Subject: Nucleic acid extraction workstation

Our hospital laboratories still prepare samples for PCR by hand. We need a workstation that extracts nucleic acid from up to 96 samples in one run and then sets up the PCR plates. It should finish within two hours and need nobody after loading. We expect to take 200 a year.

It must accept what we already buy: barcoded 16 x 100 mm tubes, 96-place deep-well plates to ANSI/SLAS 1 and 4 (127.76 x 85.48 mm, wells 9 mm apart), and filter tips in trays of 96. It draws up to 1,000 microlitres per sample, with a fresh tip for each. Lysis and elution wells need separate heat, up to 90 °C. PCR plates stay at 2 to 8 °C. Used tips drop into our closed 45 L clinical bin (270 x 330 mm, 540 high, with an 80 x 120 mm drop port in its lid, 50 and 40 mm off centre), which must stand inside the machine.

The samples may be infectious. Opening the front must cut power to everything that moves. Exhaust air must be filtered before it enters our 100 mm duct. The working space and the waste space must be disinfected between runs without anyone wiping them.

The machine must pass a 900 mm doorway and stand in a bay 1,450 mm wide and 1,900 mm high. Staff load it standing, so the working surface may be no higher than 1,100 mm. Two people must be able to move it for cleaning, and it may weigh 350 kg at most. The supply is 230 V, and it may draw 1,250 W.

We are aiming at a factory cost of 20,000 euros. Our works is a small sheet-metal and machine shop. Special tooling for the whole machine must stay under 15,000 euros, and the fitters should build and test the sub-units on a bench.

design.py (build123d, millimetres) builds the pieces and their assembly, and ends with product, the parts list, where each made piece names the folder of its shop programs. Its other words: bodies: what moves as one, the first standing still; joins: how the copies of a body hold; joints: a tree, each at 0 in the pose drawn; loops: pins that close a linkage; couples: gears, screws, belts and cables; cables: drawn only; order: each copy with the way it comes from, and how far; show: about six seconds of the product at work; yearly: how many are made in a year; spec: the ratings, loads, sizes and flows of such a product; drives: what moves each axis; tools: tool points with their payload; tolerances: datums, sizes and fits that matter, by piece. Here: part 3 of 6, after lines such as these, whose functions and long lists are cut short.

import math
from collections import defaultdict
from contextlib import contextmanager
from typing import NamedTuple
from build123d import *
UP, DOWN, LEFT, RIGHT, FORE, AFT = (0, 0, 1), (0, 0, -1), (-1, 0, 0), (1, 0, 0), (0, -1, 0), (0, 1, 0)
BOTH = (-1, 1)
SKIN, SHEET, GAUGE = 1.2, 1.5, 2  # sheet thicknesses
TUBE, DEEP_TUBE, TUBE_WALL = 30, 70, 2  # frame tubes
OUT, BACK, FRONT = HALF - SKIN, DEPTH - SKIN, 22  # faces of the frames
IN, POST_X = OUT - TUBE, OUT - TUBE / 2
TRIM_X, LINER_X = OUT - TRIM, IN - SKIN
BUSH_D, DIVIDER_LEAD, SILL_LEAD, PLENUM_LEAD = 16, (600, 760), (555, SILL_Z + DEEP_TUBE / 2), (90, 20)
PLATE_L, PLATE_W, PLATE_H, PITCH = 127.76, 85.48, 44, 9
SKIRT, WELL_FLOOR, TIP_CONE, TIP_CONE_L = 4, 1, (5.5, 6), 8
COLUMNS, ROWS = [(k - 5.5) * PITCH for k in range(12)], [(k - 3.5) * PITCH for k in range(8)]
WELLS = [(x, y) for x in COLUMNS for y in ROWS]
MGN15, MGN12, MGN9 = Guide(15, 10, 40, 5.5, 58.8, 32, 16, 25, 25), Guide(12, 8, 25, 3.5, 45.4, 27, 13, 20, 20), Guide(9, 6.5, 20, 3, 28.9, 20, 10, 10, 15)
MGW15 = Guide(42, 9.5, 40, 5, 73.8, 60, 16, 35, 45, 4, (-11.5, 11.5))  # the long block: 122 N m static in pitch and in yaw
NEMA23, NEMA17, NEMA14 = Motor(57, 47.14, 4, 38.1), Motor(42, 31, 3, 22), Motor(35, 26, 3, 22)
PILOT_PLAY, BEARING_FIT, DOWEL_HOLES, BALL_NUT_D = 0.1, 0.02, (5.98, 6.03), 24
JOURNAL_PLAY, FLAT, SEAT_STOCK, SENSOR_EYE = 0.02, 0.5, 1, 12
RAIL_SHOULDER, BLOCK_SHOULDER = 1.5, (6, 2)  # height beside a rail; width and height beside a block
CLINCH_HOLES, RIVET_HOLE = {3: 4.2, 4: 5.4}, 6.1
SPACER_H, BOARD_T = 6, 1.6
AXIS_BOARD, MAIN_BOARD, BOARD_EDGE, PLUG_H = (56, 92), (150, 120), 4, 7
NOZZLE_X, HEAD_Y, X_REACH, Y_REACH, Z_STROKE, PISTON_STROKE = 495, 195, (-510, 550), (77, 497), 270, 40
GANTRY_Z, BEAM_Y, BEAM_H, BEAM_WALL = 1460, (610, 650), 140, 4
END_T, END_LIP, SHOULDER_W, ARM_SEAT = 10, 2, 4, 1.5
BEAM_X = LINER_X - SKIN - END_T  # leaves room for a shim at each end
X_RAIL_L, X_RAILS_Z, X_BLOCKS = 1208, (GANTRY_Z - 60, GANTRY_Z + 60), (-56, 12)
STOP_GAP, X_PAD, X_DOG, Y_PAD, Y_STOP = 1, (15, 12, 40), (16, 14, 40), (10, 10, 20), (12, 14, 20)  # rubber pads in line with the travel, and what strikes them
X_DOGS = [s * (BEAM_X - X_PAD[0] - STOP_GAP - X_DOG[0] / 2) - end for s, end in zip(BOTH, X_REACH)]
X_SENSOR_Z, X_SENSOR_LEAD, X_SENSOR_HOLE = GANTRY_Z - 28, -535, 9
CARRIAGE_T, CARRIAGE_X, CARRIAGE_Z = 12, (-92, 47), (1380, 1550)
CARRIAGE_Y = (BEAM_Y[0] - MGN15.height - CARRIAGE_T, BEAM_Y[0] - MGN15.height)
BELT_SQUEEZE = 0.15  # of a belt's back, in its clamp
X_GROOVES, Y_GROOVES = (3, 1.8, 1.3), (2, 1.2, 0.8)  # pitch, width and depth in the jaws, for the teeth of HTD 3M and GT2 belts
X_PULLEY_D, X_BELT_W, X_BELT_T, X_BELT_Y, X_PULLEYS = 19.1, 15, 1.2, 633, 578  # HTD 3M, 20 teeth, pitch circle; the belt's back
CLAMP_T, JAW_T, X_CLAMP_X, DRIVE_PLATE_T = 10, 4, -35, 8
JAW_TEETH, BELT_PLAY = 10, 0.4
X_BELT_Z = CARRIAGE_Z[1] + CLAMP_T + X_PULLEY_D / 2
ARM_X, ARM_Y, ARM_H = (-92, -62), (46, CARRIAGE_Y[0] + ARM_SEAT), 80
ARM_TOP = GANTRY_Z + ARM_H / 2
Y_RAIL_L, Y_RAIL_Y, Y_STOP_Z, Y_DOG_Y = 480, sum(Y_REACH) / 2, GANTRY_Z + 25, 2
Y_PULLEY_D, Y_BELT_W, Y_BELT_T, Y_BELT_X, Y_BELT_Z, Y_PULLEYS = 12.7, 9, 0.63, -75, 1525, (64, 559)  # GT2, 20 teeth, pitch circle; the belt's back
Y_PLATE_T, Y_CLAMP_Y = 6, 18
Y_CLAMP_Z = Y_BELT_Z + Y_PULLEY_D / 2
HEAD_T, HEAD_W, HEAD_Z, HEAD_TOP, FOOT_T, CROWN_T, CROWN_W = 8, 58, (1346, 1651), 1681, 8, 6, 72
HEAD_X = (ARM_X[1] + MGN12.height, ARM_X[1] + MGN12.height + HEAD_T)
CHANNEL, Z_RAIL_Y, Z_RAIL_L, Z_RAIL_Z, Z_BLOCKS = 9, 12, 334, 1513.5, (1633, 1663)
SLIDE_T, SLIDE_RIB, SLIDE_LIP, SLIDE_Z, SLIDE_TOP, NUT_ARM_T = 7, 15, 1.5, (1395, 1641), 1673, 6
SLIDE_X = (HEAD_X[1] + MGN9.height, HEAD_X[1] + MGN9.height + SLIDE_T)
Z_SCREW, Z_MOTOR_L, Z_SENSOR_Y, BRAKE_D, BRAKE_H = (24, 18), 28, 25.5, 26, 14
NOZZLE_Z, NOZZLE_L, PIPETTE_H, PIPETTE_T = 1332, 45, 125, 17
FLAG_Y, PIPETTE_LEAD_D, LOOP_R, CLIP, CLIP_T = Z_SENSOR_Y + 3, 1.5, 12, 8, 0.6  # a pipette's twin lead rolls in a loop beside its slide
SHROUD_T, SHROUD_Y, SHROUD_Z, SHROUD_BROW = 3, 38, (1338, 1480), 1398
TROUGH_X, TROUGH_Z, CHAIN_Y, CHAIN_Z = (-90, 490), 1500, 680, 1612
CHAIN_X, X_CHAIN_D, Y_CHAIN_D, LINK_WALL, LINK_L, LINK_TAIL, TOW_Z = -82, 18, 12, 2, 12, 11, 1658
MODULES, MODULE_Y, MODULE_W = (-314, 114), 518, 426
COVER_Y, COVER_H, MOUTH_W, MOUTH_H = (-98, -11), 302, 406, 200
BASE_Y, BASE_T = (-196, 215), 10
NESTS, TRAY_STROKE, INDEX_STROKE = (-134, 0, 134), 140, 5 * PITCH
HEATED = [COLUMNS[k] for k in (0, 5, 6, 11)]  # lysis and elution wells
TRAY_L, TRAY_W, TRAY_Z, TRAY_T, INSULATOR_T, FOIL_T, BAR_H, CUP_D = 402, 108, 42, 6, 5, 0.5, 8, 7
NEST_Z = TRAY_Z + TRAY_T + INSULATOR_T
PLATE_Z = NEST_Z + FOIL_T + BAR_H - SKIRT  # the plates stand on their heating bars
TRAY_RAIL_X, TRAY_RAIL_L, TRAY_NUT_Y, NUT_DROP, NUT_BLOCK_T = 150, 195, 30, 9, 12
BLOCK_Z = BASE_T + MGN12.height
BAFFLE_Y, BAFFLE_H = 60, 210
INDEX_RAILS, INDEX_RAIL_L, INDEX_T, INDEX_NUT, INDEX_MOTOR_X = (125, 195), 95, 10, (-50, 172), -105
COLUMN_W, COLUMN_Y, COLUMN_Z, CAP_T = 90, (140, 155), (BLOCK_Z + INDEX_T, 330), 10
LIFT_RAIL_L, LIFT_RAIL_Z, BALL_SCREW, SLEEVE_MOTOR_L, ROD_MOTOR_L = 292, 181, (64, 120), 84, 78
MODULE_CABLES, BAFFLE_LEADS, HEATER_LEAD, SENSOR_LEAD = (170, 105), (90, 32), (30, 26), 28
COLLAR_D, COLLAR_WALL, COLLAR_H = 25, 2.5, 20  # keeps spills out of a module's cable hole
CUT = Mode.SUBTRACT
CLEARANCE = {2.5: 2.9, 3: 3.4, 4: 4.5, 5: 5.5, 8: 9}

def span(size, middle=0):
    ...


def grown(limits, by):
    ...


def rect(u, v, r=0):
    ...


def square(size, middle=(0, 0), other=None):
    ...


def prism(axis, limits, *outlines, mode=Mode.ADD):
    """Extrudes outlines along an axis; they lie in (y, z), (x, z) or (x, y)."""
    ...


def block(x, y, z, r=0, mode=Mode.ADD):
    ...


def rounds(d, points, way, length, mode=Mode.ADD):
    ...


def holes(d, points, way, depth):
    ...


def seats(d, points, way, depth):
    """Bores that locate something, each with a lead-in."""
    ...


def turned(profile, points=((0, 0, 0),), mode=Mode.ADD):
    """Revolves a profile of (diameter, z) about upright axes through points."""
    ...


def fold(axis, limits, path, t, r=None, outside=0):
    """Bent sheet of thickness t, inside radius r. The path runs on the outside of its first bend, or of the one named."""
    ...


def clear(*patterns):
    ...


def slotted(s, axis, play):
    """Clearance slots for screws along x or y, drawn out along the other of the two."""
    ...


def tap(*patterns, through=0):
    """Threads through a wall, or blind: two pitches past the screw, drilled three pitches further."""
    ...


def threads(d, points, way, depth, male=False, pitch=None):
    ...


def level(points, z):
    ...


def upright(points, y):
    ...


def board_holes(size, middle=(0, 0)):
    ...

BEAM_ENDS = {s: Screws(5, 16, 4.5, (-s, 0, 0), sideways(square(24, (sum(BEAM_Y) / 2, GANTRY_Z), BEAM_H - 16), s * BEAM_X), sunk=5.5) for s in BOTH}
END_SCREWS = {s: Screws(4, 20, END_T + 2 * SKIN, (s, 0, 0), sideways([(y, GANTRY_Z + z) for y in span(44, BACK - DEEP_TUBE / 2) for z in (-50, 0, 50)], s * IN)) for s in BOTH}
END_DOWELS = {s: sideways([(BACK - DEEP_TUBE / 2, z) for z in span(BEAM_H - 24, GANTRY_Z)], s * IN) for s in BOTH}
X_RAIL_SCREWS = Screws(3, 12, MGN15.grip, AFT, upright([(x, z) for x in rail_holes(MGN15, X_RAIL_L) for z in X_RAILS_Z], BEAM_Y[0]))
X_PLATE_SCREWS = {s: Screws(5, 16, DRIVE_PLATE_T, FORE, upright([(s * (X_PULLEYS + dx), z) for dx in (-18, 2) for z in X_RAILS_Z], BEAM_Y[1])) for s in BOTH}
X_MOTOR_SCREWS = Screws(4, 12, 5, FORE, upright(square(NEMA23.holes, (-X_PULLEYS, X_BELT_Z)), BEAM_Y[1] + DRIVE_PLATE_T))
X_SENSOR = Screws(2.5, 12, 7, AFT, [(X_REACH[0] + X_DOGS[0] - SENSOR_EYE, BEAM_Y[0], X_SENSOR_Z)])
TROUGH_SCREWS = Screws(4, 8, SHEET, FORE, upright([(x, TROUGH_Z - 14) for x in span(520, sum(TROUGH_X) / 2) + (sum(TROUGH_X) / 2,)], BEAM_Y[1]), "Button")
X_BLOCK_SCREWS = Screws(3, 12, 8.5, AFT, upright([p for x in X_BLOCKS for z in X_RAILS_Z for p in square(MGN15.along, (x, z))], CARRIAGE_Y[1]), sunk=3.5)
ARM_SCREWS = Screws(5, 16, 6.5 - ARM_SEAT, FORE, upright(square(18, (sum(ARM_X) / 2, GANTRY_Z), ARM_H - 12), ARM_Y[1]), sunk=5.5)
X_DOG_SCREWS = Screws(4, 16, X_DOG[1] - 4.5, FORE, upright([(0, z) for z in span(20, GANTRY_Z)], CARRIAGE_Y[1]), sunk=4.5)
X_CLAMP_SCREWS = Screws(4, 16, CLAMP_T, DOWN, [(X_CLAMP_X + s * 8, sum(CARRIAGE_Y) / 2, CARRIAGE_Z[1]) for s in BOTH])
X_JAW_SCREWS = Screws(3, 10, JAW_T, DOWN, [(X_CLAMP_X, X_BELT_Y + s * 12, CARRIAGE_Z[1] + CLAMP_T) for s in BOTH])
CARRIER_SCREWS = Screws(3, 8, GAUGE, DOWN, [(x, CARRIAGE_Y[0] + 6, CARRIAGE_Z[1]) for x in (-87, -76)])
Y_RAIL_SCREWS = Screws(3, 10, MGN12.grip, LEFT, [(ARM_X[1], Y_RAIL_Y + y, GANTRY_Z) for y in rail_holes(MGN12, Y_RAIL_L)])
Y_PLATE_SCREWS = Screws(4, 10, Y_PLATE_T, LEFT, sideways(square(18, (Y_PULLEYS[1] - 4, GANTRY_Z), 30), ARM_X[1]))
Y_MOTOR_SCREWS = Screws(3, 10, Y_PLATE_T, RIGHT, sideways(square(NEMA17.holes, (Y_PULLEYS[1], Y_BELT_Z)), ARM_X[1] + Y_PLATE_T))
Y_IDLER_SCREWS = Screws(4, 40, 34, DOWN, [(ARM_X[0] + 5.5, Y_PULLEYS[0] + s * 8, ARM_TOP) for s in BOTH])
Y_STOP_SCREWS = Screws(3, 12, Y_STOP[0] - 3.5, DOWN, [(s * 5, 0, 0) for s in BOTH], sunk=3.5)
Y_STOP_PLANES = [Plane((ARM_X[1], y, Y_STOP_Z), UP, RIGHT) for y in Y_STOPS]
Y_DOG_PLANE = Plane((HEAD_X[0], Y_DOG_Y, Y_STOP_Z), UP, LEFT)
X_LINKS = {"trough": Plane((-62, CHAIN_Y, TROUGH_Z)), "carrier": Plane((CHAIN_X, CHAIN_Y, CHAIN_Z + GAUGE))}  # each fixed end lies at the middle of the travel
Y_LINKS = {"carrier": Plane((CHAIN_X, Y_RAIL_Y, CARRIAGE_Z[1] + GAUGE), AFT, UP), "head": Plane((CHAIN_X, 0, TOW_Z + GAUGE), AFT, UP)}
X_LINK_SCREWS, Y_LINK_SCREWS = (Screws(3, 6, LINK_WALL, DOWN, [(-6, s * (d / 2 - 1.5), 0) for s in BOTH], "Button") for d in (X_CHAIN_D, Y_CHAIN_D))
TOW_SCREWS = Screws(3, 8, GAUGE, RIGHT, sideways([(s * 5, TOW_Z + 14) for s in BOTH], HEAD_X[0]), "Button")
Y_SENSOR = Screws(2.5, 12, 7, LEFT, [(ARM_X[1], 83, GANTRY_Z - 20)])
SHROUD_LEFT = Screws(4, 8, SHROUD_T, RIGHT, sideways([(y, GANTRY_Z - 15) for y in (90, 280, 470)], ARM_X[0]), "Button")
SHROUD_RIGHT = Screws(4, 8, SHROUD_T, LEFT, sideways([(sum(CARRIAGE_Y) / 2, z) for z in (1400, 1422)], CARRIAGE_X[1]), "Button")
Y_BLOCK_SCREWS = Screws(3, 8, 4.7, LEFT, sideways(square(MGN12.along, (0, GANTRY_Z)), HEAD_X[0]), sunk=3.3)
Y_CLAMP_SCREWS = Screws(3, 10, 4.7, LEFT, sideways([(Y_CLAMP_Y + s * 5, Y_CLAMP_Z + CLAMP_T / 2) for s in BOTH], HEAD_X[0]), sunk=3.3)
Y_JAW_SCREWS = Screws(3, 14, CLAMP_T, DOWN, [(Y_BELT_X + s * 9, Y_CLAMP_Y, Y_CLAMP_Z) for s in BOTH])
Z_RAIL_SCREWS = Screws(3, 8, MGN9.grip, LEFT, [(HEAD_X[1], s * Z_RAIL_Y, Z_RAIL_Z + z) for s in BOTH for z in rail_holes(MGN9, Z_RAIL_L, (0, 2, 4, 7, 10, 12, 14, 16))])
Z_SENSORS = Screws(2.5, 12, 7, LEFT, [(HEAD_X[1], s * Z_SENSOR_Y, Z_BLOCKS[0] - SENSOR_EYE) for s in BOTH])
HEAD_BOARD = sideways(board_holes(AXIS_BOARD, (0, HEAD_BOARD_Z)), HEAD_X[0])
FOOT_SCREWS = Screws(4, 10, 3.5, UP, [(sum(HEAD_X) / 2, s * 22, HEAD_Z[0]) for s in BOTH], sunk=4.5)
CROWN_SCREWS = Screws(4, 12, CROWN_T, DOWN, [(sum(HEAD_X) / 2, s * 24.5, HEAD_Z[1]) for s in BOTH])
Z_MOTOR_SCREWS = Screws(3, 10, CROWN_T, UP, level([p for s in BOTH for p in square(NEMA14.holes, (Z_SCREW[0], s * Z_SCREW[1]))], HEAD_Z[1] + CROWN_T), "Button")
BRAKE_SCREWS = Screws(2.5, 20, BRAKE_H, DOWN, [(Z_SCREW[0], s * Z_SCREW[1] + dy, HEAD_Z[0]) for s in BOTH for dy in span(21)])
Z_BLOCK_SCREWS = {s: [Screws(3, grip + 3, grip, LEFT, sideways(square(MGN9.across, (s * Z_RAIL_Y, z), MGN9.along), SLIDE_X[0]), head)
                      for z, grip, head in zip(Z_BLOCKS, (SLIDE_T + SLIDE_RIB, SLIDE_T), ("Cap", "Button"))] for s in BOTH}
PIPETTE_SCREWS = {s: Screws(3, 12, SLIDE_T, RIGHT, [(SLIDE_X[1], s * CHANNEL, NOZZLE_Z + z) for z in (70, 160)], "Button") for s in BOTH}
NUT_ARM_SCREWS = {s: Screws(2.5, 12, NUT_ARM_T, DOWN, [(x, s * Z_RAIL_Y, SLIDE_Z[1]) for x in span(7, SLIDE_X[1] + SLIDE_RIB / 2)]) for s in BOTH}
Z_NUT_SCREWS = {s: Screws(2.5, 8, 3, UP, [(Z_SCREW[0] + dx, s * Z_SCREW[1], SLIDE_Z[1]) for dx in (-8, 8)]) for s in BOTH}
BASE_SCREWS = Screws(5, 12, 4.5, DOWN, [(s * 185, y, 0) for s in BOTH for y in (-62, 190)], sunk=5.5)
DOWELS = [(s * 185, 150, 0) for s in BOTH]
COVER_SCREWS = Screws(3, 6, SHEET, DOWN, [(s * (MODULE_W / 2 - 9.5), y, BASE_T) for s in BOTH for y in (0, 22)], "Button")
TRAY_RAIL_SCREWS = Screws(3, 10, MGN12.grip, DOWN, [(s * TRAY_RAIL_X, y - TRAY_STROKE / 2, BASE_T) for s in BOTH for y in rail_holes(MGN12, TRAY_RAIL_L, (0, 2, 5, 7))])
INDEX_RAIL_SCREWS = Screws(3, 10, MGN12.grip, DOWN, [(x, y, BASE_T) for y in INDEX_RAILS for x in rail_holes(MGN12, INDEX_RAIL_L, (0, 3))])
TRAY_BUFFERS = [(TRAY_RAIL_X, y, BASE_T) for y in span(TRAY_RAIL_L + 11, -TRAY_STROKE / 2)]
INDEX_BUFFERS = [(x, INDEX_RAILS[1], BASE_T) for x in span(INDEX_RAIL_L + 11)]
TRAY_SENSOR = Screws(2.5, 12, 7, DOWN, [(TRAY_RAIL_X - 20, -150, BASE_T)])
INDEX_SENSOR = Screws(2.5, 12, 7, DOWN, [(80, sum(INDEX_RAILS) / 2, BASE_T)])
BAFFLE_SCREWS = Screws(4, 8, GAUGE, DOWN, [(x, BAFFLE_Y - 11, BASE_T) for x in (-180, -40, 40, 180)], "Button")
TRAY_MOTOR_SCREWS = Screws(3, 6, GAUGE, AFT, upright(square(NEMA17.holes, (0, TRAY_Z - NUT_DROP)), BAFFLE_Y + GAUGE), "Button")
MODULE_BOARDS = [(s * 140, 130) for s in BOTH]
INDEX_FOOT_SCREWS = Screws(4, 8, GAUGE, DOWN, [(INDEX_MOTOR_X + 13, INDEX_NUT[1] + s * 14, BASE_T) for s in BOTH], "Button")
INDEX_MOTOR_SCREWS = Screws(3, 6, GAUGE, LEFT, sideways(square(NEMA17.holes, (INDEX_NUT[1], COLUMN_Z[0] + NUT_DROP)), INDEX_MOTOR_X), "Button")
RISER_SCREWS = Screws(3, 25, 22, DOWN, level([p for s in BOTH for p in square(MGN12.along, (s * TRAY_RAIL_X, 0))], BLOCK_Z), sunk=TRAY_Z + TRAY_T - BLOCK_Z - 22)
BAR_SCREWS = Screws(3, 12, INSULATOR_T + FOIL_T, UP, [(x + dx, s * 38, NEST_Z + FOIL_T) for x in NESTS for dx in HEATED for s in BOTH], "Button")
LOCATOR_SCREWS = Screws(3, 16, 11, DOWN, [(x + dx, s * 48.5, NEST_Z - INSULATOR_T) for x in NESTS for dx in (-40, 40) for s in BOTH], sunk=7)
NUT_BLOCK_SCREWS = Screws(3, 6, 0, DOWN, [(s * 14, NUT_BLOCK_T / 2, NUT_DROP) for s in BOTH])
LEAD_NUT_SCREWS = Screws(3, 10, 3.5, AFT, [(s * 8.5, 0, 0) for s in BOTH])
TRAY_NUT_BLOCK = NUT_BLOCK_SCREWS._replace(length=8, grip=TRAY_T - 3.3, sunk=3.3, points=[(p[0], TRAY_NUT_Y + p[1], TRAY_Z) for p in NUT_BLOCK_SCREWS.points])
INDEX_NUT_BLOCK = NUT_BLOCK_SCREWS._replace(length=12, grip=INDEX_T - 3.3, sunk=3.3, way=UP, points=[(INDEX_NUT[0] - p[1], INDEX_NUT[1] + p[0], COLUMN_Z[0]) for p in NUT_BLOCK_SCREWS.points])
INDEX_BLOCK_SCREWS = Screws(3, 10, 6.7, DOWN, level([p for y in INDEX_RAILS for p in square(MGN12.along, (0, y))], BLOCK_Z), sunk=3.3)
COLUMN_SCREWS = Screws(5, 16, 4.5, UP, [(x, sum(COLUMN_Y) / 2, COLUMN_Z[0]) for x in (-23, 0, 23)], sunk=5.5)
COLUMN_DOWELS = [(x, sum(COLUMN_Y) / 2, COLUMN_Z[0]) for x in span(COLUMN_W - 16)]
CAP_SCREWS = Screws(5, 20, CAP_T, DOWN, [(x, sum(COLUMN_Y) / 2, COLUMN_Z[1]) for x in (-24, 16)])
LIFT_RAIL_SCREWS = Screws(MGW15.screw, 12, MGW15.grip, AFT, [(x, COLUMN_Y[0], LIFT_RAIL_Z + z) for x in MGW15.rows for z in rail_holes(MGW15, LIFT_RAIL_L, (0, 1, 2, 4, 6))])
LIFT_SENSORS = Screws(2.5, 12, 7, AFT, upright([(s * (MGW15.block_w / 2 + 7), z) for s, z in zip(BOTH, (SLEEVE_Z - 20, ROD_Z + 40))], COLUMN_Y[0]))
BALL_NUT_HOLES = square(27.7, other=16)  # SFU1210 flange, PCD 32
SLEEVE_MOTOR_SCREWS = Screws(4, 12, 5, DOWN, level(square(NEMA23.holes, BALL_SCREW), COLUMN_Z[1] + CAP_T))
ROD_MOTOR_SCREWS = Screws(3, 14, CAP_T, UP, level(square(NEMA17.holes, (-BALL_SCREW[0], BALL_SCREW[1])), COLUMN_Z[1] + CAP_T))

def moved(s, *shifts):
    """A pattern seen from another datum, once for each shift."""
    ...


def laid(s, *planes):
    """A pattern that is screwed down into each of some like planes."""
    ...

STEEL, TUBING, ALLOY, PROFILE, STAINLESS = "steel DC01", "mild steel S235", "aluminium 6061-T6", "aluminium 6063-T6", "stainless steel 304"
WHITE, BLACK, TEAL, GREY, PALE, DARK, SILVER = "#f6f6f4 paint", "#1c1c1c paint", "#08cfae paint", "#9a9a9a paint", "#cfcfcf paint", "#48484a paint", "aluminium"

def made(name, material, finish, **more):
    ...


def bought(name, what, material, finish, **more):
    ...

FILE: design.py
def rotor(motor, shaft, length, journal=None, flat=False):
    """A stepper's rotor with its shaft or screw; journal is (diameter, length) at the tail, a sliding fit. The flat lies on the journal, if there is one."""
    d, start = (journal[0], length - journal[1]) if journal else (shaft, 4)
    tail = [(shaft, start), (d - JOURNAL_PLAY, start), (d - JOURNAL_PLAY, length - 0.3), (d - 0.6, length)] if journal else [(shaft, length - 0.5), (shaft - 1, length)]
    with BuildPart() as part:
        turned([(0, -25.95), (motor.side / 2, -25.95), (motor.side / 2, -6.05), (shaft, -6.05), *tail, (0, length)])
        if flat:
            block(span(d), (d / 2 - FLAT, d), (start, length), mode=CUT)
    return part.part


def motor_unit(case, shaft, what, motor, grams):
    more = {} if motor is NEMA23 else {"threads": threads(motor.screw, level(square(motor.holes), 0), DOWN, 5)}
    bought(case, what, TUBING, "#26262a paint", grams=grams, **more)
    bought(shaft, what, "steel C45", "steel")
    return what


LEAD, BALL_LEAD, X_TURN, Y_TURN = 8, 10, 60, 40  # mm a motor turn
motor_unit("X motor", "X rotor", "closed-loop stepper motor NEMA 23, 1.2 N m, 24 V 3 A, with driver and 1000-line encoder", NEMA23, 900)
motor_unit("Y motor", "Y rotor", "closed-loop stepper motor NEMA 17, 0.5 N m, 24 V 1.5 A, with driver and 1000-line encoder", NEMA17, 400)
Z_UNIT = motor_unit("Z motor", "Z screw", "lead screw stepper motor NEMA 14, 28 long, Tr6 lead 8, 0.1 N m, 24 V 0.7 A", NEMA14, 130)
FEED_UNIT = motor_unit("Feed motor", "Tray screw", "lead screw stepper motor NEMA 17, Tr8 lead 8, 0.4 N m, 24 V 1.2 A", NEMA17, 250)
bought("Index screw", FEED_UNIT, "steel C45", "steel")
SLEEVE_UNIT = motor_unit("Sleeve motor", "Sleeve screw", "ball screw stepper motor NEMA 23 with brake, SFU1210, 1.2 N m, 24 V 2 A", NEMA23, 900)
ROD_UNIT = motor_unit("Rod motor", "Rod screw", "ball screw stepper motor NEMA 17 with brake, SFU1210, 0.5 N m, 24 V 1.5 A", NEMA17, 520)

LIFT_SCREW_L = COLUMN_Z[1] + CAP_T - COLUMN_Z[0] + 6
Z_SCREW_L = HEAD_Z[1] + CROWN_T - HEAD_Z[0] + 5


@bought("Z nut", Z_UNIT, "acetal (POM)", "black plastic")
def make_z_nut():
    with BuildPart() as nut:
        block(span(22), span(10), (-3, 0), 4.5)
        rounds(9, [(0, 0, 0)], UP, NUT_ARM_T)
        holes(6.1, [(0, 0, -3)], UP, 3 + NUT_ARM_T)
        holes(CLEARANCE[2.5], [(s * 8, 0, 0) for s in BOTH], DOWN, 3)
    return nut.part


Z_BRAKE = "spring-applied brake 26 x 14, D-bore 4, 0.06 N m, 24 V 5 W"


@bought("Z brake", Z_BRAKE, TUBING, "blackened steel", grams=30)
def make_z_brake():
    with BuildPart() as brake:
        turned([(8.2, 0), (BRAKE_D, 0), (BRAKE_D, BRAKE_H), (8.2, BRAKE_H), (8.2, 4.6), (17.2, 4.6), (17.2, 2.9), (8.2, 2.9)])
        clear(moved(BRAKE_SCREWS, (-Z_SCREW[0], -Z_SCREW[1], -HEAD_Z[0])))
    return brake.part


@bought("Brake hub", Z_BRAKE, "steel C45", "steel")
def make_brake_hub():
    with BuildPart() as hub:
        turned([(4, 0), (5.6, 0), (5.6, 1), (8, 1), (8, 3), (17, 3), (17, 4.5), (8, 4.5), (8, BRAKE_H + 1), (4, BRAKE_H + 1)])
        block(span(2.8), (2 - FLAT + JOURNAL_PLAY, 2.2), (0, BRAKE_H))  # slides over the journal's flat
    return hub.part


@bought("Lead nut", FEED_UNIT, "phosphor bronze", "brass")
def make_lead_nut():
    with BuildPart() as nut:
        prism("y", (-LEAD_NUT_SCREWS.grip, 0), rect(span(24), span(11), 5))
        rounds(10.2, [(0, 0, 0)], AFT, NUT_BLOCK_T)
        holes(8.1, [(0, -5, 0)], AFT, 20)
        clear(LEAD_NUT_SCREWS)
    return nut.part


bought("Sleeve nut", SLEEVE_UNIT, "bearing steel 100Cr6", "steel")
bought("Rod nut", ROD_UNIT, "bearing steel 100Cr6", "steel")


def make_ball_nut():
    with BuildPart() as nut:
        turned([(12.1, 8), (40, 8), (40, 0), (BALL_NUT_D - 0.05, 0), (BALL_NUT_D - 0.05, -31.5), (BALL_NUT_D - 1, -32), (12.1, -32)])
        prism("z", (0, 8), *(rect(span(40), span(10, s * 20)) for s in BOTH), mode=CUT)
        holes(CLEARANCE[4], level(BALL_NUT_HOLES, 0), UP, 8)
    return nut.part


BEARINGS = {688: (8, 10.6, 16, 5), 684: (4, 5.6, 9, 4)}  # bore, inner ring, outside, width
for number in BEARINGS:
    bought(f"Inner ring {number}", f"BEARING {number}", "bearing steel 100Cr6", "steel")
    bought(f"Outer ring {number}", f"BEARING {number}", "bearing steel 100Cr6", "steel")


def bearing_ring(number, outer):
    bore, race, outside, width = BEARINGS[number]
    with BuildPart() as ring:
        turned(rect((race + 0.4, outside) if outer else (bore, race), (0, width)))
    return ring.part


def set_screw_seat(width, d):
    """Where a pulley's set screw enters its hub."""
    return 0, d / 2, -width / 2 - 5


def belt_wheel(d, width, flange, bore, hub):
    w = width / 2 + 0.5
    with BuildPart() as wheel:
        turned([(bore, -w - 1 - hub), (flange, -w - 1 - hub), (flange, -w), (d, -w), (d, w), (flange, w), (flange, w + 1), (bore, w + 1)])
        with BuildSketch(Plane.XY.offset(-w)):
            with PolarLocations(d / 2, 20):
                Circle(d / 22)
        extrude(amount=2 * w, mode=CUT)
        if hub:
            holes(3, [set_screw_seat(width, flange)], FORE, flange / 2)
    return wheel.part


bought("X pulley", "timing pulley HTD 3M, 20 teeth, bore 8", ALLOY, SILVER, threads=threads(3, [set_screw_seat(X_BELT_W, 24)], FORE, 8))
bought("Y pulley", "timing pulley GT2, 20 teeth, bore 5", ALLOY, SILVER, threads=threads(3, [set_screw_seat(Y_BELT_W, 16)], FORE, 5.5))
for axis, what in (("X", "idler pulley HTD 3M, 20 teeth, on a stud with two ball bearings"), ("Y", "idler pulley GT2, 20 teeth, on a stud with two ball bearings")):
    bought(f"{axis} idler", what, ALLOY, SILVER)
    bought(f"{axis} idler stud", what, "steel C45", "steel", threads=threads(5, [(0, 0, 0)], DOWN, 7, True))


def idler_stud(collar, width):
    end = collar + width + 3.1
    with BuildPart() as stud:
        turned([(0, -7), (5, -7), (5, 0), (9, 0), (9, collar - 0.1), (5, collar - 0.1), (5, end), (8.5, end), (8.5, end + 3), (0, end + 3)])
        with BuildSketch(Plane.XY.offset(end + 3)):
            RegularPolygon(1.5, 6, major_radius=False)
        extrude(amount=-2.5, mode=CUT)
    return stud.part


def belt(centres, d, width, t):
    with BuildPart() as loop:
        with BuildSketch():
            SlotCenterToCenter(centres, d + 2 * t)
            SlotCenterToCenter(centres, d, mode=CUT)
        extrude(amount=width / 2, both=True)
    return loop.part


bought("X belt", "timing belt HTD 3M x 15, 2373 long", "rubber CR", "black rubber")
bought("Y belt", "timing belt GT2 x 9, 1030 long", "rubber CR", "black rubber")


@bought("Buffer", "rubber buffer 10 x 12, M3 stud", "rubber NBR", "black rubber", threads=threads(3, [(0, 0, 0)], DOWN, 6, True))
def make_buffer():
    with BuildPart() as buffer:
        turned([(0, -6), (3, -6), (3, 0), (10, 0), (10, 12), (0, 12)])
    return buffer.part


def rubber_pad(size):
    with BuildPart() as pad:
        block(*(span(side) for side in size))
    return pad.part


bought("X stop pad", "self-adhesive rubber buffer 40 x 12 x 15, 60 Shore A", "rubber NBR", "black rubber")  # stops the arm from 600 mm/s within 5
bought("Y stop pad", "self-adhesive rubber buffer 20 x 10 x 10, 60 Shore A", "rubber NBR", "black rubber")  # stops the head from 400 mm/s within 3


def chain_link(d):
    """A drag chain's end, which the chain leaves toward +x; the cable is tied down on its tail."""
    h = d / 2 + LINK_WALL
    with BuildPart() as link:
        block((-LINK_TAIL, 0), span(2 * h), (0, LINK_WALL))
        prism("x", (0, LINK_L), [(-h, 0), (h, 0), (h, 2 * h, 3), (-h, 2 * h, 3)])
        holes(d + 0.4, [(0, 0, h)], RIGHT, LINK_L)
        clear(X_LINK_SCREWS if d == X_CHAIN_D else Y_LINK_SCREWS)
    return link.part


bought("X chain end", "end link with strain relief for a drag chain of 18 mm", "PA6-GF30", "black plastic")
bought("Y chain end", "end link with strain relief for a drag chain of 12 mm", "PA6-GF30", "black plastic")


@bought("Home sensor", "convergent reflective optical sensor 24 V, NPN, range 2 to 7 mm", "PBT-GF30", "black plastic")
def make_home_sensor():
    with BuildPart() as sensor:
        block((-5, 19), span(6), (0, 7))
        holes(CLEARANCE[2.5], [(0, 0, 0)], UP, 7)
        holes(3.6, [(SENSOR_EYE, 0, 7)], DOWN, 0.5)  # its window
    return sensor.part


@bought("Board spacer", "hexagon spacer M3 x 6, male and female", "brass C360", "nickel", threads=threads(3, [(0, 0, 0)], DOWN, 4, True) + threads(3, [(0, 0, SPACER_H)], DOWN, 5))
def make_board_spacer():
    return hex_spacer(3, 5, SPACER_H, 4, 5)


def hex_spacer(d, across, height, stud, depth):
    with BuildPart() as spacer:
        with BuildSketch():
            RegularPolygon(across / 2, 6, major_radius=False)
        extrude(amount=height)
        rounds(d, [(0, 0, 0)], DOWN, stud)
        holes(d, [(0, 0, height)], DOWN, depth)
    return spacer.part


def board(size):
    with BuildPart() as laminate:
        block(span(size[0]), span(size[1]), (0, BOARD_T))
        holes(3.2, level(board_holes(size), 0), UP, BOARD_T)
    return laminate.part


@made("Axis board", "FR4", "green plastic")
def make_axis_board():
    return board(AXIS_BOARD)


@made("Main board", "FR4", "green plastic")
def make_main_board():
    return board(MAIN_BOARD)


def voids(u, v, wall, web, corner):
    """An extrusion's two voids; their outer corners are filled to take screws."""
    (u0, u1), middle = grown(u, -wall), sum(v) / 2
    return [[(u0, middle + s * web / 2, 2), (u1, middle + s * web / 2, 2), (u1, edge - s * corner, 2), (u1 - corner, edge, 2), (u0 + corner, edge, 2), (u0, edge - s * corner, 2)] for s, edge in zip(BOTH, grown(v, -wall))]


def beam_outline():
    """Two pads on its face carry the stock for the rail seats."""
    (front, back), (low, high), pad = BEAM_Y, span(BEAM_H, GANTRY_Z), BEAM_Y[0] - SEAT_STOCK
    return [(pad, low, 1), (back, low, 1), (back, high, 1), (pad, high, 1), (pad, SHOULDERS[1] - SHOULDER_W), (front, SHOULDERS[1] - SHOULDER_W), (front, SHOULDERS[0] + SHOULDER_W), (pad, SHOULDERS[0] + SHOULDER_W)]


SHOULDERS, Y_SHOULDER = grown(X_RAILS_Z, -MGN15.rail_w / 2), GANTRY_Z - MGN12.rail_w / 2  # the rails are pressed against these
BEAM_SECTION = beam_outline(), voids(BEAM_Y, span(BEAM_H, GANTRY_Z), BEAM_WALL, BEAM_WALL, 14)
ARM_SECTION = rect((ARM_X[0], ARM_X[1] + SEAT_STOCK), span(ARM_H, GANTRY_Z), 1), voids(ARM_X, span(ARM_H, GANTRY_Z), BEAM_WALL, 8, 10)
Y_SHOULDER_END = Y_RAIL_Y + Y_RAIL_L / 2


@made("X beam", PROFILE, SILVER)
def make_x_beam():
    x = (-BEAM_X, BEAM_X)
    with BuildPart() as beam:
        prism("x", x, BEAM_SECTION[0])
        prism("x", x, *BEAM_SECTION[1], mode=CUT)
        prism("y", (BEAM_Y[0] - SEAT_STOCK, BEAM_Y[0]), *(rect(x, (z, z + s * 20)) for s, z in zip(BOTH, SHOULDERS)), mode=CUT)  # rail seats
        tap(X_RAIL_SCREWS, *BEAM_ENDS.values())
        tap(X_SENSOR, TROUGH_SCREWS, *X_PLATE_SCREWS.values(), through=20)
        holes(X_SENSOR_HOLE, [(X_SENSOR_LEAD, BEAM_Y[0], X_SENSOR_Z)], AFT, BEAM_Y[1] - BEAM_Y[0])
    return beam.part


@made("Beam end", ALLOY, SILVER)
def make_beam_end():
    front, ear, (low, high), (under, over) = BEAM_Y[0] - 6, CARRIAGE_Y[1] + 1, span(BEAM_H, GANTRY_Z), span(X_PAD[2] + 8, GANTRY_Z)
    with BuildPart() as plate:
        prism("x", (BEAM_X, BEAM_X + END_T), [(front, low, 2), (BACK - 2, low, 4), (BACK - 2, high, 4), (front, high, 2), (front, over, 6), (ear, over, 2), (ear, under, 2), (front, under, 6)])
        prism("x", (BEAM_X - END_LIP, BEAM_X), *(rect((front, BEAM_Y[0]), span(12, z), 1) for z in X_RAILS_Z))  # lips that bear on the rail seats, and square the beam
        holes(DOWEL_HOLES[0], END_DOWELS[1], LEFT, IN - BEAM_X)
        clear(BEAM_ENDS[1], END_SCREWS[1])
    return plate.part


@made("Beam shim", STEEL, "zinc steel")  # changed for a thinner or thicker one to suit the welded frame
def make_beam_shim():
    with BuildPart() as shim:
        prism("x", (BEAM_X + END_T, LINER_X), rect((BACK - DEEP_TUBE + 2, BACK - 2), span(BEAM_H, GANTRY_Z), 4))
        holes(6.6, END_DOWELS[1], LEFT, IN - BEAM_X)
        clear(END_SCREWS[1])
    return shim.part


def drive_plate(middle, top):
    prism("y", (BEAM_Y[1], BEAM_Y[1] + DRIVE_PLATE_T), rect(span(56, middle), (GANTRY_Z - BEAM_H / 2, top), 4))


@made("X motor plate", ALLOY, SILVER)  # at the left end, away from the drag chain's loop
def make_x_motor_plate():
    with BuildPart() as plate:
        drive_plate(-X_PULLEYS, X_BELT_Z + 29)
        seats(NEMA23.pilot + PILOT_PLAY, [(-X_PULLEYS, BEAM_Y[1] + DRIVE_PLATE_T, X_BELT_Z)], FORE, DRIVE_PLATE_T)
        clear(X_PLATE_SCREWS[-1])
        tap(X_MOTOR_SCREWS, through=DRIVE_PLATE_T)
    return plate.part


@made("X idler plate", ALLOY, SILVER)
def make_x_idler_plate():
    with BuildPart() as plate:
        drive_plate(X_PULLEYS - 8, X_BELT_Z + 14)
        holes(5, [(X_PULLEYS, BEAM_Y[1], X_BELT_Z)], AFT, DRIVE_PLATE_T)
        slotted(X_PLATE_SCREWS[1], "y", 10)  # tensions the belt
    return plate.part


@made("Chain trough", STEEL, DARK)
def make_chain_trough():
    with BuildPart() as trough:
        fold("x", TROUGH_X, [(BEAM_Y[1], TROUGH_Z - 24), (BEAM_Y[1], TROUGH_Z), (CHAIN_Y + 25, TROUGH_Z), (CHAIN_Y + 25, TROUGH_Z + 20)], SHEET)
        clear(TROUGH_SCREWS)
        tap(laid(X_LINK_SCREWS, X_LINKS["trough"]), through=SHEET)
    return trough.part


@made("Carriage", ALLOY, SILVER)
def make_carriage():
    with BuildPart() as carriage:
        prism("y", CARRIAGE_Y, rect(CARRIAGE_X, CARRIAGE_Z, 2))
        block(ARM_X, (CARRIAGE_Y[0], ARM_Y[1]), CARRIAGE_Z, mode=CUT)  # seat and shoulder for the arm
        clear(X_BLOCK_SCREWS, ARM_SCREWS)
        tap(moved(X_DOG_SCREWS, *((x, 0, 0) for x in X_DOGS)), through=CARRIAGE_T)
        tap(X_CLAMP_SCREWS, CARRIER_SCREWS, SHROUD_RIGHT)
    return carriage.part


@made("X dog", ALLOY, SILVER)
def make_x_dog():
    y, (low, high) = CARRIAGE_Y[1], span(X_DOG[2], GANTRY_Z)
    with BuildPart() as dog:
        prism("y", (y, y + X_DOG[1]), rect(span(X_DOG[0]), (X_SENSOR_Z - 6, high), 1))
        block(span(X_DOG[0]), (y + 5, y + X_DOG[1]), (X_SENSOR_Z - 6, low), mode=CUT)  # leaves the home sensor's flag
        clear(X_DOG_SCREWS)
    return dog.part


X_CLAMP_END = BEAM_Y[1] - 0.5


@made("X belt clamp", ALLOY, SILVER)
def make_x_belt_clamp():
    x, top = span(30, X_CLAMP_X), CARRIAGE_Z[1] + CLAMP_T
    with BuildPart() as clamp:
        block(x, (CARRIAGE_Y[0], X_CLAMP_END), (CARRIAGE_Z[1], top), 2)
        block(x, span(X_BELT_W + BELT_PLAY, X_BELT_Y), (top - X_BELT_T + BELT_SQUEEZE, top), mode=CUT)
        clear(X_CLAMP_SCREWS)
        tap(X_JAW_SCREWS, through=CLAMP_T)
    return clamp.part


def tooth_grooves(face, grooves, belt_width):
    """Grooves for the teeth of a belt that runs along a face's x; the outer two lie open at the jaw's ends."""
    pitch, width, depth = grooves
    with BuildSketch(face) as slots:
        with GridLocations(pitch, 0, JAW_TEETH + 1, 1):
            SlotCenterToCenter(belt_width + BELT_PLAY, width, rotation=90)
    extrude(slots.sketch, -depth, mode=CUT)


@made("X belt jaw", ALLOY, SILVER)
def make_x_belt_jaw():
    z = CARRIAGE_Z[1] + CLAMP_T
    with BuildPart() as jaw:
        block(span(30, X_CLAMP_X), (2 * X_BELT_Y - X_CLAMP_END, X_CLAMP_END), (z, z + JAW_T), 2)
        tooth_grooves(Plane((X_CLAMP_X, X_BELT_Y, z), RIGHT, DOWN), X_GROOVES, X_BELT_W)
        clear(X_JAW_SCREWS)
    return jaw.part


@made("Chain carrier", STEEL, DARK)
def make_chain_carrier():
    x, z, nose, knee = ARM_X[0] - 5, CARRIAGE_Z[1], Y_RAIL_Y - LINK_TAIL - 2, CARRIAGE_Y[1] + 4
    with BuildPart() as carrier:
        fold("x", (x + 2 * GAUGE, -70), [(nose, z), (knee, z), (knee, CHAIN_Z), (CHAIN_Y + 15, CHAIN_Z)], GAUGE)
        fold("y", (nose, CARRIAGE_Y[0] - 4), [(x + 10, z), (x, z), (x, z + 16)], GAUGE)
        clear(CARRIER_SCREWS)
        tap(laid(X_LINK_SCREWS, X_LINKS["carrier"]), laid(Y_LINK_SCREWS, Y_LINKS["carrier"]), through=GAUGE)
    return carrier.part


@made("Chain bracket", STEEL, DARK)
def make_chain_bracket():
    with BuildPart() as bracket:
        fold("y", span(28), [(HEAD_X[0], HEAD_TOP - 1), (HEAD_X[0], TOW_Z), (CHAIN_X - 10, TOW_Z)], GAUGE)
        clear(TOW_SCREWS)
        tap(laid(Y_LINK_SCREWS, Y_LINKS["head"]), through=GAUGE)
    return bracket.part


@made("Y arm", PROFILE, SILVER)
def make_y_arm():
    with BuildPart() as arm:
        prism("y", ARM_Y, ARM_SECTION[0])
        prism("y", ARM_Y, *ARM_SECTION[1], mode=CUT)
        block((ARM_X[1], ARM_X[1] + SEAT_STOCK), ARM_Y, span(ARM_H, GANTRY_Z), mode=CUT)  # the rail's face is milled
        block((ARM_X[1], ARM_X[1] + SEAT_STOCK), (ARM_Y[0], Y_SHOULDER_END), (Y_SHOULDER - SHOULDER_W, Y_SHOULDER))
        tap(ARM_SCREWS, Y_RAIL_SCREWS, Y_IDLER_SCREWS)
        tap(Y_PLATE_SCREWS, Y_SENSOR, SHROUD_LEFT, through=BEAM_WALL)
        tap(laid(Y_STOP_SCREWS, *Y_STOP_PLANES), through=12)
    return arm.part


@made("Y stop", ALLOY, SILVER)  # two on the arm carry the pads, and one on the head strikes them
def make_y_stop():
    with BuildPart() as stop:
        block(span(Y_STOP[2]), span(Y_STOP[1]), (0, Y_STOP[0]), 1)
        clear(Y_STOP_SCREWS)
    return stop.part


@made("Y motor plate", ALLOY, SILVER)
def make_y_motor_plate():
    with BuildPart() as plate:
        prism("x", (ARM_X[1], ARM_X[1] + Y_PLATE_T), rect((Y_PULLEYS[1] - 22, Y_PULLEYS[1] + 21), (GANTRY_Z - 24, Y_BELT_Z + 21), 3))
        seats(NEMA17.pilot + PILOT_PLAY, [(ARM_X[1] + Y_PLATE_T, Y_PULLEYS[1], Y_BELT_Z)], LEFT, Y_PLATE_T)
        clear(Y_MOTOR_SCREWS)
        slotted(Y_PLATE_SCREWS, "x", 3)  # tensions the belt
    return plate.part


Y_POST_X = (ARM_X[0] + 1, ARM_X[0] + 10)


@made("Y idler post", ALLOY, SILVER)
def make_y_idler_post():
    with BuildPart() as post:
        prism("x", Y_POST_X, rect(span(24, Y_PULLEYS[0]), (ARM_TOP, ARM_TOP + Y_IDLER_SCREWS.grip), 1))
        holes(5, [(Y_POST_X[0], Y_PULLEYS[0], Y_BELT_Z)], RIGHT, 9)
        clear(Y_IDLER_SCREWS)
    return post.part


@made("Shroud", "acrylic", "#d9742c plastic")
def make_shroud():
    left, right, waist = ARM_X[0] - SHROUD_T, CARRIAGE_X[1] + SHROUD_T, 500
    with BuildPart() as shroud:
        fold("z", SHROUD_Z, [(left, waist), (left, SHROUD_Y), (right, SHROUD_Y), (right, waist)], SHROUD_T)
        prism("x", (CARRIAGE_X[1], right), rect((waist - 10, CARRIAGE_Y[1] + 3), (1390, 1432), 4))
        prism("x", (left, right), rect((SHROUD_Y - 10, SHROUD_Y + 14), (SHROUD_BROW, SHROUD_Z[1] + 10), 4), mode=CUT)  # passes under the deck lamps
        clear(SHROUD_LEFT, SHROUD_RIGHT)
    return shroud.part


TONGUE_Y = Z_RAIL_Y + MGN9.rail_w / 2  # the rails run on through the crown


@made("Head plate", ALLOY, SILVER)
def make_head_plate():
    edge = GANTRY_Z - MGN12.block_w / 2
    half = [(HEAD_W / 2, HEAD_Z[0], 1), (HEAD_W / 2, HEAD_Z[1], 1), (TONGUE_Y, HEAD_Z[1], 3), (TONGUE_Y, HEAD_TOP, 1)]
    with BuildPart() as plate:
        prism("x", HEAD_X, half + [(-y, z, r) for y, z, r in reversed(half)])
        prism("x", (HEAD_X[0] - BLOCK_SHOULDER[1], HEAD_X[0]), rect(span(MGN12.block_l), (edge - BLOCK_SHOULDER[0], edge), 1))  # bears on the block's datum side, and sets the head plumb
        prism("x", (HEAD_X[1], HEAD_X[1] + RAIL_SHOULDER), *(rect(span(2 * Z_RAIL_Y - MGN9.rail_w), span(40, z), 2) for z in grown(HEAD_Z, -25)))  # shoulders for both rails
        clear(Y_BLOCK_SCREWS, Y_CLAMP_SCREWS)
        tap(Z_RAIL_SCREWS, Z_SENSORS, TOW_SCREWS, laid(Y_STOP_SCREWS, Y_DOG_PLANE), through=HEAD_T)
        holes(3, HEAD_BOARD, RIGHT, HEAD_T)
        tap(FOOT_SCREWS, CROWN_SCREWS)
    return plate.part


@made("Y belt clamp", ALLOY, SILVER)
def make_y_belt_clamp():
    y = span(20, Y_CLAMP_Y)
    with BuildPart() as clamp:
        block((Y_BELT_X - 13.5, HEAD_X[0]), y, (Y_CLAMP_Z, Y_CLAMP_Z + CLAMP_T), 1)
        block(span(Y_BELT_W + BELT_PLAY, Y_BELT_X), y, (Y_CLAMP_Z, Y_CLAMP_Z + Y_BELT_T - BELT_SQUEEZE), mode=CUT)
        clear(Y_JAW_SCREWS)
        tap(Y_CLAMP_SCREWS)
    return clamp.part


@made("Y belt jaw", ALLOY, SILVER)
def make_y_belt_jaw():
    with BuildPart() as jaw:
        block(span(27, Y_BELT_X), span(20, Y_CLAMP_Y), (Y_CLAMP_Z - JAW_T, Y_CLAMP_Z), 2)
        tooth_grooves(Plane((Y_BELT_X, Y_CLAMP_Y, Y_CLAMP_Z), AFT, UP), Y_GROOVES, Y_BELT_W)
        tap(Y_JAW_SCREWS, through=JAW_T)
    return jaw.part


Z_SCREWS = [(Z_SCREW[0], s * Z_SCREW[1]) for s in BOTH]


@made("Head foot", ALLOY, SILVER)
def make_head_foot():
    z = (HEAD_Z[0] - FOOT_T, HEAD_Z[0])
    with BuildPart() as foot:
        block((HEAD_X[0] - 1, Z_SCREW[0] + BRAKE_D / 2), span(2 * Z_SCREW[1] + BRAKE_D), z, 3)
        block((SLIDE_X[0] - 5, 12), span(46), z, 3.5, CUT)
        holes(7, level(Z_SCREWS, z[1]), DOWN, FOOT_T)
        seats(BEARINGS[684][2] + BEARING_FIT, level(Z_SCREWS, z[1]), DOWN, BEARINGS[684][3])
        clear(FOOT_SCREWS)
        tap(BRAKE_SCREWS, through=FOOT_T)
    return foot.part


@made("Head crown", ALLOY, SILVER)
def make_head_crown():
    neck, window, step = TONGUE_Y + 3.5, 2 * Z_RAIL_Y + 0.5, HEAD_X[1] + 0.5
    half = [(Z_SCREW[0] + 18, CROWN_W / 2, 2), (HEAD_X[0], CROWN_W / 2, 2), (HEAD_X[0], neck, 1), (step, neck, 1), (step, window, 3), (SLIDE_X[1] + 4, window, 3)]
    with BuildPart() as crown:
        prism("z", (HEAD_Z[1], HEAD_Z[1] + CROWN_T), half + [(x, -y, r) for x, y, r in reversed(half)])
        seats(NEMA14.pilot + PILOT_PLAY, level(Z_SCREWS, HEAD_Z[1] + CROWN_T), DOWN, CROWN_T)
        clear(CROWN_SCREWS, Z_MOTOR_SCREWS)
    return crown.part


def z_slide(side):
    """A deep bar on two blocks, rebated for the pipette and the nut arm; its widest part is the home sensor's flag."""
    (inner, outer), face = span(PIPETTE_T, CHANNEL), (SLIDE_X[1], SLIDE_X[1] + SLIDE_RIB)
    wide, knee = 2 * Z_RAIL_Y - inner, Z_BLOCKS[0] - 9
    plan = [(inner, SLIDE_Z[0], 2), (outer, SLIDE_Z[0], 2), (outer, knee - 11, 8), (FLAG_Y, knee, 0), (FLAG_Y, SLIDE_Z[1], 0), (wide, SLIDE_Z[1] + 5, 8), (wide, SLIDE_TOP, 1), (inner, SLIDE_TOP, 0)]
    with BuildPart() as slide:
        prism("x", (SLIDE_X[0], face[1]), [(side * y, z, r) for y, z, r in plan])
        prism("x", face, *(rect(span(HEAD_W), z) for z in ((SLIDE_Z[0], NOZZLE_Z + NOZZLE_L + PIPETTE_H), (SLIDE_Z[1], SLIDE_TOP))), mode=CUT)
        block((SLIDE_X[0] - SLIDE_LIP, SLIDE_X[0]), (side * inner, side * (Z_RAIL_Y - MGN9.block_w / 2)), (knee, SLIDE_TOP))  # shoulder for the blocks
        clear(*Z_BLOCK_SCREWS[side], PIPETTE_SCREWS[side])
        tap(NUT_ARM_SCREWS[side])
    return slide.part


@made("Z slide", ALLOY, SILVER)
def make_z_slide():
    return z_slide(1)


@made("Front Z slide", ALLOY, SILVER)
def make_front_z_slide():
    return z_slide(-1)


@made("Nut arm", ALLOY, "black anodised aluminium")
def make_nut_arm():
    with BuildPart() as arm:
        block((SLIDE_X[1] + 0.5, Z_SCREW[0] + 12), (5, Z_SCREW[1] + 7), (SLIDE_Z[1], SLIDE_Z[1] + NUT_ARM_T), 2)
        seats(9.1, level(Z_SCREWS[1:], SLIDE_Z[1]), UP, NUT_ARM_T)
        clear(NUT_ARM_SCREWS[1])
        tap(Z_NUT_SCREWS[1], through=NUT_ARM_T)
    return arm.part


PIPETTE = "air-displacement pipette actuator 1000 uL with stepper motor, level and pressure sensors and tip ejector, 24 V 0.5 A"
PIPETTE_HOLES = [(x, 0, z - NOZZLE_Z) for x, _, z in PIPETTE_SCREWS[1].points]


@bought("Pipette", PIPETTE, ALLOY, "#2c3438 paint", grams=170, threads=threads(3, PIPETTE_HOLES, RIGHT, 6))
def make_pipette():
    top = NOZZLE_L + PIPETTE_H
    with BuildPart() as pipette:
        block((SLIDE_X[1], 9), span(PIPETTE_T), (NOZZLE_L, top), 1.5)
        turned([(0, 0), (4.5, 0), (TIP_CONE[0], 0.5), (TIP_CONE[1], TIP_CONE_L), (TIP_CONE[1], 10), (7.5, 10), (7.5, NOZZLE_L), (0, NOZZLE_L)])  # tip cone and ejector sleeve
        block((-7, 7), span(8), (top, top + 6))
        turned([(0, 0), (1.2, 0), (1.2, NOZZLE_L + 5), (6.06, NOZZLE_L + 5), (6.06, NOZZLE_L + 55 + PISTON_STROKE), (0, NOZZLE_L + 55 + PISTON_STROKE)], mode=CUT)
        holes(3, PIPETTE_HOLES, RIGHT, 6)
    return pipette.part


@bought("Piston", PIPETTE, STAINLESS, "stainless steel")
def make_piston():
    with BuildPart() as piston:
        rounds(6, [(0, 0, NOZZLE_L + 5)], UP, 50)
    return piston.part

@bought("Lead clip", "self-adhesive cable clip 8 x 8, for a twin lead 1.5 x 3", "PA6", "white plastic")
def make_lead_clip():
    top = CLIP_T + 2 * PIPETTE_LEAD_D
    with BuildPart() as clip:
        block(span(CLIP), span(CLIP), (0, CLIP_T), 1)
        block(span(PIPETTE_LEAD_D + 2 * CLIP_T), span(CLIP), (CLIP_T, top + CLIP_T))
        block(span(PIPETTE_LEAD_D), span(CLIP), (CLIP_T, top), mode=CUT)
        block(span(PIPETTE_LEAD_D - 0.3), span(CLIP), (top, top + CLIP_T), mode=CUT)
    return clip.part


@made("Module base", ALLOY, "#77797c paint")
def make_module_base():
    with BuildPart() as base:
        block(span(MODULE_W), BASE_Y, (0, BASE_T), 4)
        holes(COLLAR_D + 2, [(*MODULE_CABLES, 0)], UP, BASE_T)
        seats(DOWEL_HOLES[1], DOWELS[:1], UP, BASE_T)
        block(span(10, DOWELS[1][0]), span(6.1, DOWELS[1][1]), (0, BASE_T), 3.05, CUT)  # the second dowel only clocks it
        clear(BASE_SCREWS)
        tap(COVER_SCREWS, TRAY_RAIL_SCREWS, INDEX_RAIL_SCREWS, TRAY_SENSOR, INDEX_SENSOR, BAFFLE_SCREWS, INDEX_FOOT_SCREWS, through=BASE_T)
        holes(3, TRAY_BUFFERS + INDEX_BUFFERS, DOWN, BASE_T)
    return base.part


@bought("Dowel", "ISO2338 6x16", "steel C45", "steel")
def make_dowel():
    with BuildPart() as dowel:
        turned([(0, 0), (4.8, 0), (6, 0.6), (6, 15.4), (4.8, 16), (0, 16)])
    return dowel.part


@made("Module cover", STEEL, "#a3a3a3 paint")
def make_module_cover():
    x, (front, back), bend = MODULE_W / 2, COVER_Y, 2 * SHEET
    with BuildPart() as cover:
        fold("z", (BASE_T + bend + 1, COVER_H - bend - 1), [(-x, back), (-x, front), (x, front), (x, back)], SHEET)
        fold("x", span(MODULE_W - 2 * bend - 1), [(front, COVER_H - 20), (front, COVER_H), (back, COVER_H)], SHEET)
        for s in BOTH:
            fold("y", (front + 20, 30), [(s * x, BASE_T + 22), (s * x, BASE_T), (s * (x - 16), BASE_T)], SHEET)
            block((s * (x - SHEET), s * x), (front + bend + 1, back), (COVER_H - 10, COVER_H - 0.3))
        prism("y", (front, front + SHEET), rect(span(MOUTH_W), (0, MOUTH_H), 2), mode=CUT)
        clear(COVER_SCREWS)
    return cover.part


@made("Baffle", STEEL, "#5c5c5e paint")
def make_baffle():
    back = BAFFLE_Y + GAUGE
    with BuildPart() as baffle:
        fold("x", span(MODULE_W - 16), [(BAFFLE_Y - 20, BASE_T), (back, BASE_T), (back, BAFFLE_H)], GAUGE)
        prism("y", (BAFFLE_Y, back), rect(span(128), (98, BAFFLE_H + 10), 6), mode=CUT)
        holes(NEMA17.pilot + 0.3, [(0, BAFFLE_Y, TRAY_Z - NUT_DROP)], AFT, GAUGE)
        holes(BUSH_D, upright([BAFFLE_LEADS], BAFFLE_Y), AFT, GAUGE)
        holes(CLINCH_HOLES[3], upright([p for at in MODULE_BOARDS for p in board_holes(AXIS_BOARD, at)], BAFFLE_Y), AFT, GAUGE)
        clear(BAFFLE_SCREWS, TRAY_MOTOR_SCREWS)
    return baffle.part


@made("Index bracket", STEEL, "zinc steel")
def make_index_bracket():
    z = COLUMN_Z[0] + NUT_DROP
    with BuildPart() as bracket:
        fold("y", span(46, INDEX_NUT[1]), [(INDEX_MOTOR_X + 22, BASE_T), (INDEX_MOTOR_X, BASE_T), (INDEX_MOTOR_X, z + 23)], GAUGE)
        holes(NEMA17.pilot + 0.3, [(INDEX_MOTOR_X, INDEX_NUT[1], z)], RIGHT, GAUGE)
        clear(INDEX_FOOT_SCREWS, INDEX_MOTOR_SCREWS)
    return bracket.part


@made("Nut block", ALLOY, SILVER)
def make_nut_block():
    with BuildPart() as nut_block:
        prism("y", (0, NUT_BLOCK_T), rect(span(38), span(2 * NUT_DROP), 1))
        seats(10.3, [(0, 0, 0)], AFT, NUT_BLOCK_T)
        tap(LEAD_NUT_SCREWS, through=NUT_BLOCK_T)
        tap(NUT_BLOCK_SCREWS)
    return nut_block.part


@made("Riser", ALLOY, SILVER)
def make_riser():
    with BuildPart() as riser:
        block(span(48), span(30), (BLOCK_Z, TRAY_Z), 2)  # wide enough to pass over the home sensor
        holes(CLEARANCE[3], level(square(MGN12.along), BLOCK_Z), UP, TRAY_Z - BLOCK_Z)
    return riser.part


HEATER_LEADS = [(x + HEATER_LEAD[0], HEATER_LEAD[1]) for x in NESTS]


@made("Tray", ALLOY, SILVER)
def make_tray():
    with BuildPart() as tray:
        block(span(TRAY_L), span(TRAY_W), (TRAY_Z, TRAY_Z + TRAY_T), 4)
        holes(6.5, BAR_SCREWS.points, DOWN, NEST_Z)  # room for the heads of the bars' screws
        holes(BUSH_D, level(HEATER_LEADS, TRAY_Z), UP, TRAY_T)
        clear(RISER_SCREWS, TRAY_NUT_BLOCK)
        tap(LOCATOR_SCREWS, through=TRAY_T)
    return tray.part


@made("Insulator", "phenolic laminate", "#6b6e70 plastic")
def make_insulator():
    with BuildPart() as insulator:
        block(span(TRAY_L), span(TRAY_W), (NEST_Z - INSULATOR_T, NEST_Z), 4)
        holes(BUSH_D + 3, level(HEATER_LEADS, NEST_Z), DOWN, INSULATOR_T)
        clear(BAR_SCREWS, LOCATOR_SCREWS)
    return insulator.part


# One circuit lies under the lysis bars (columns 1 and 7), the other under the elution bars (6 and 12)
@bought("Foil heater", "polyimide foil heater 24 V 60 W, two separate circuits of 30 W, each with thermistor, thermostat and thermal fuse", "silicone", "#b5651d plastic")
def make_foil_heater():
    with BuildPart() as foil:
        block(span(108), span(82), (NEST_Z, NEST_Z + FOIL_T), 1)
        holes(CLEARANCE[3], [(x, s * 38, NEST_Z) for x in HEATED for s in BOTH], UP, FOIL_T)
    return foil.part


@made("Heating bar", ALLOY, SILVER)
def make_heating_bar():
    with BuildPart() as bar:
        block(span(8), span(82), (0, BAR_H), 1)
        turned([(0, BAR_H), (CUP_D, BAR_H), (0, BAR_H - CUP_D / 2)], [(0, y, 0) for y in ROWS], CUT)  # cups for the well bottoms
        holes(3, [(0, s * 38, 0) for s in BOTH], UP, BAR_H)
    return bar.part


@made("Plate locator", "acetal (POM)", "#8a8d90 plastic")
def make_plate_locator():
    top, x = NEST_Z + 13, (NESTS[1] - NESTS[0]) / 2 - 0.2
    with BuildPart() as locator:
        block((-x, x), (34, TRAY_W / 2), (NEST_Z, top), 1)
        block(span(PLATE_L - 8), (20, 41.4), (NEST_Z, top), 3.2, CUT)
        block(span(PLATE_L + 0.4), span(PLATE_W + 0.4), (PLATE_Z - 0.5, top), 3.2, CUT)  # SLAS footprint
        clear(LOCATOR_SCREWS)
    return locator.part


@bought("Deep-well plate", "deep-well plate 96 x 2.2 mL, SLAS footprint", "PP", "#eef1f5 plastic", prop=True, grams=85)
def make_deep_well_plate():
    cone = [(0, SKIRT), (CUP_D - 0.1, SKIRT), (0, SKIRT - (CUP_D - 0.1) / 2)]
    with BuildPart() as plate:
        block(span(PLATE_L), span(PLATE_W), (0, PLATE_H), 3.2)
        block(span(PLATE_L - 2.4), span(PLATE_W - 2.4), (0, SKIRT), mode=CUT)
        turned(cone, level(WELLS, 0))
        prism("z", (SKIRT + WELL_FLOOR, PLATE_H), *(rect(span(8.2, x), span(8.2, y)) for x, y in WELLS), mode=CUT)
        turned(cone, level(WELLS, WELL_FLOOR), CUT)  # the sleeves reach to 0.5 of these bottoms
    return plate.part


BALL_SCREWS = [(s * BALL_SCREW[0], BALL_SCREW[1]) for s in BOTH]


@made("Index plate", ALLOY, SILVER)
def make_index_plate():
    edge = INDEX_RAILS[0] - MGN12.block_w / 2
    with BuildPart() as plate:
        block(span(2 * BALL_SCREW[0] + 24), (INDEX_RAILS[0] - 21, INDEX_RAILS[1] + 17), (BLOCK_Z, COLUMN_Z[0]), 6)
        block(span(MGN12.block_l), (edge - BLOCK_SHOULDER[0], edge), (BLOCK_Z - BLOCK_SHOULDER[1], BLOCK_Z), 1)  # shoulder for the front block
        seats(DOWEL_HOLES[0], COLUMN_DOWELS, DOWN, INDEX_T)
        holes(13, level(BALL_SCREWS, COLUMN_Z[0]), DOWN, INDEX_T)
        seats(BEARINGS[688][2] + BEARING_FIT, level(BALL_SCREWS, COLUMN_Z[0]), DOWN, BEARINGS[688][3])
        clear(INDEX_BLOCK_SCREWS, COLUMN_SCREWS, INDEX_NUT_BLOCK)
    return plate.part


@made("Column", ALLOY, SILVER)
def make_column():
    edge = MGW15.rail_w / 2
    with BuildPart() as column:
        prism("y", COLUMN_Y, rect(span(COLUMN_W), COLUMN_Z, 1))
        prism("y", (COLUMN_Y[0] - RAIL_SHOULDER, COLUMN_Y[0]), rect((edge, edge + SHOULDER_W), span(LIFT_RAIL_L - 20, LIFT_RAIL_Z), 1))  # shoulder for the rail
        seats(DOWEL_HOLES[1], COLUMN_DOWELS, UP, 11)  # the dowels hold the outer sleeves within 0.1 of their wells
        tap(LIFT_RAIL_SCREWS, LIFT_SENSORS, COLUMN_SCREWS, CAP_SCREWS)
        holes(6.5, moved(LIFT_SENSORS, (0, 0, SENSOR_LEAD)).points, AFT, COLUMN_Y[1] - COLUMN_Y[0])
    return column.part


@made("Column cap", ALLOY, SILVER)
def make_column_cap():
    with BuildPart() as cap:
        block((-BALL_SCREW[0] - 24, BALL_SCREW[0] + 31), (BALL_SCREW[1] - 30, COLUMN_Y[1]), (COLUMN_Z[1], COLUMN_Z[1] + CAP_T), 4)
        for at, motor in zip(BALL_SCREWS, (NEMA17, NEMA23)):
            seats(motor.pilot + PILOT_PLAY, [(*at, COLUMN_Z[1] + CAP_T)], DOWN, CAP_T)
        clear(CAP_SCREWS, ROD_MOTOR_SCREWS)
        tap(SLEEVE_MOTOR_SCREWS, through=CAP_T)
    return cap.part
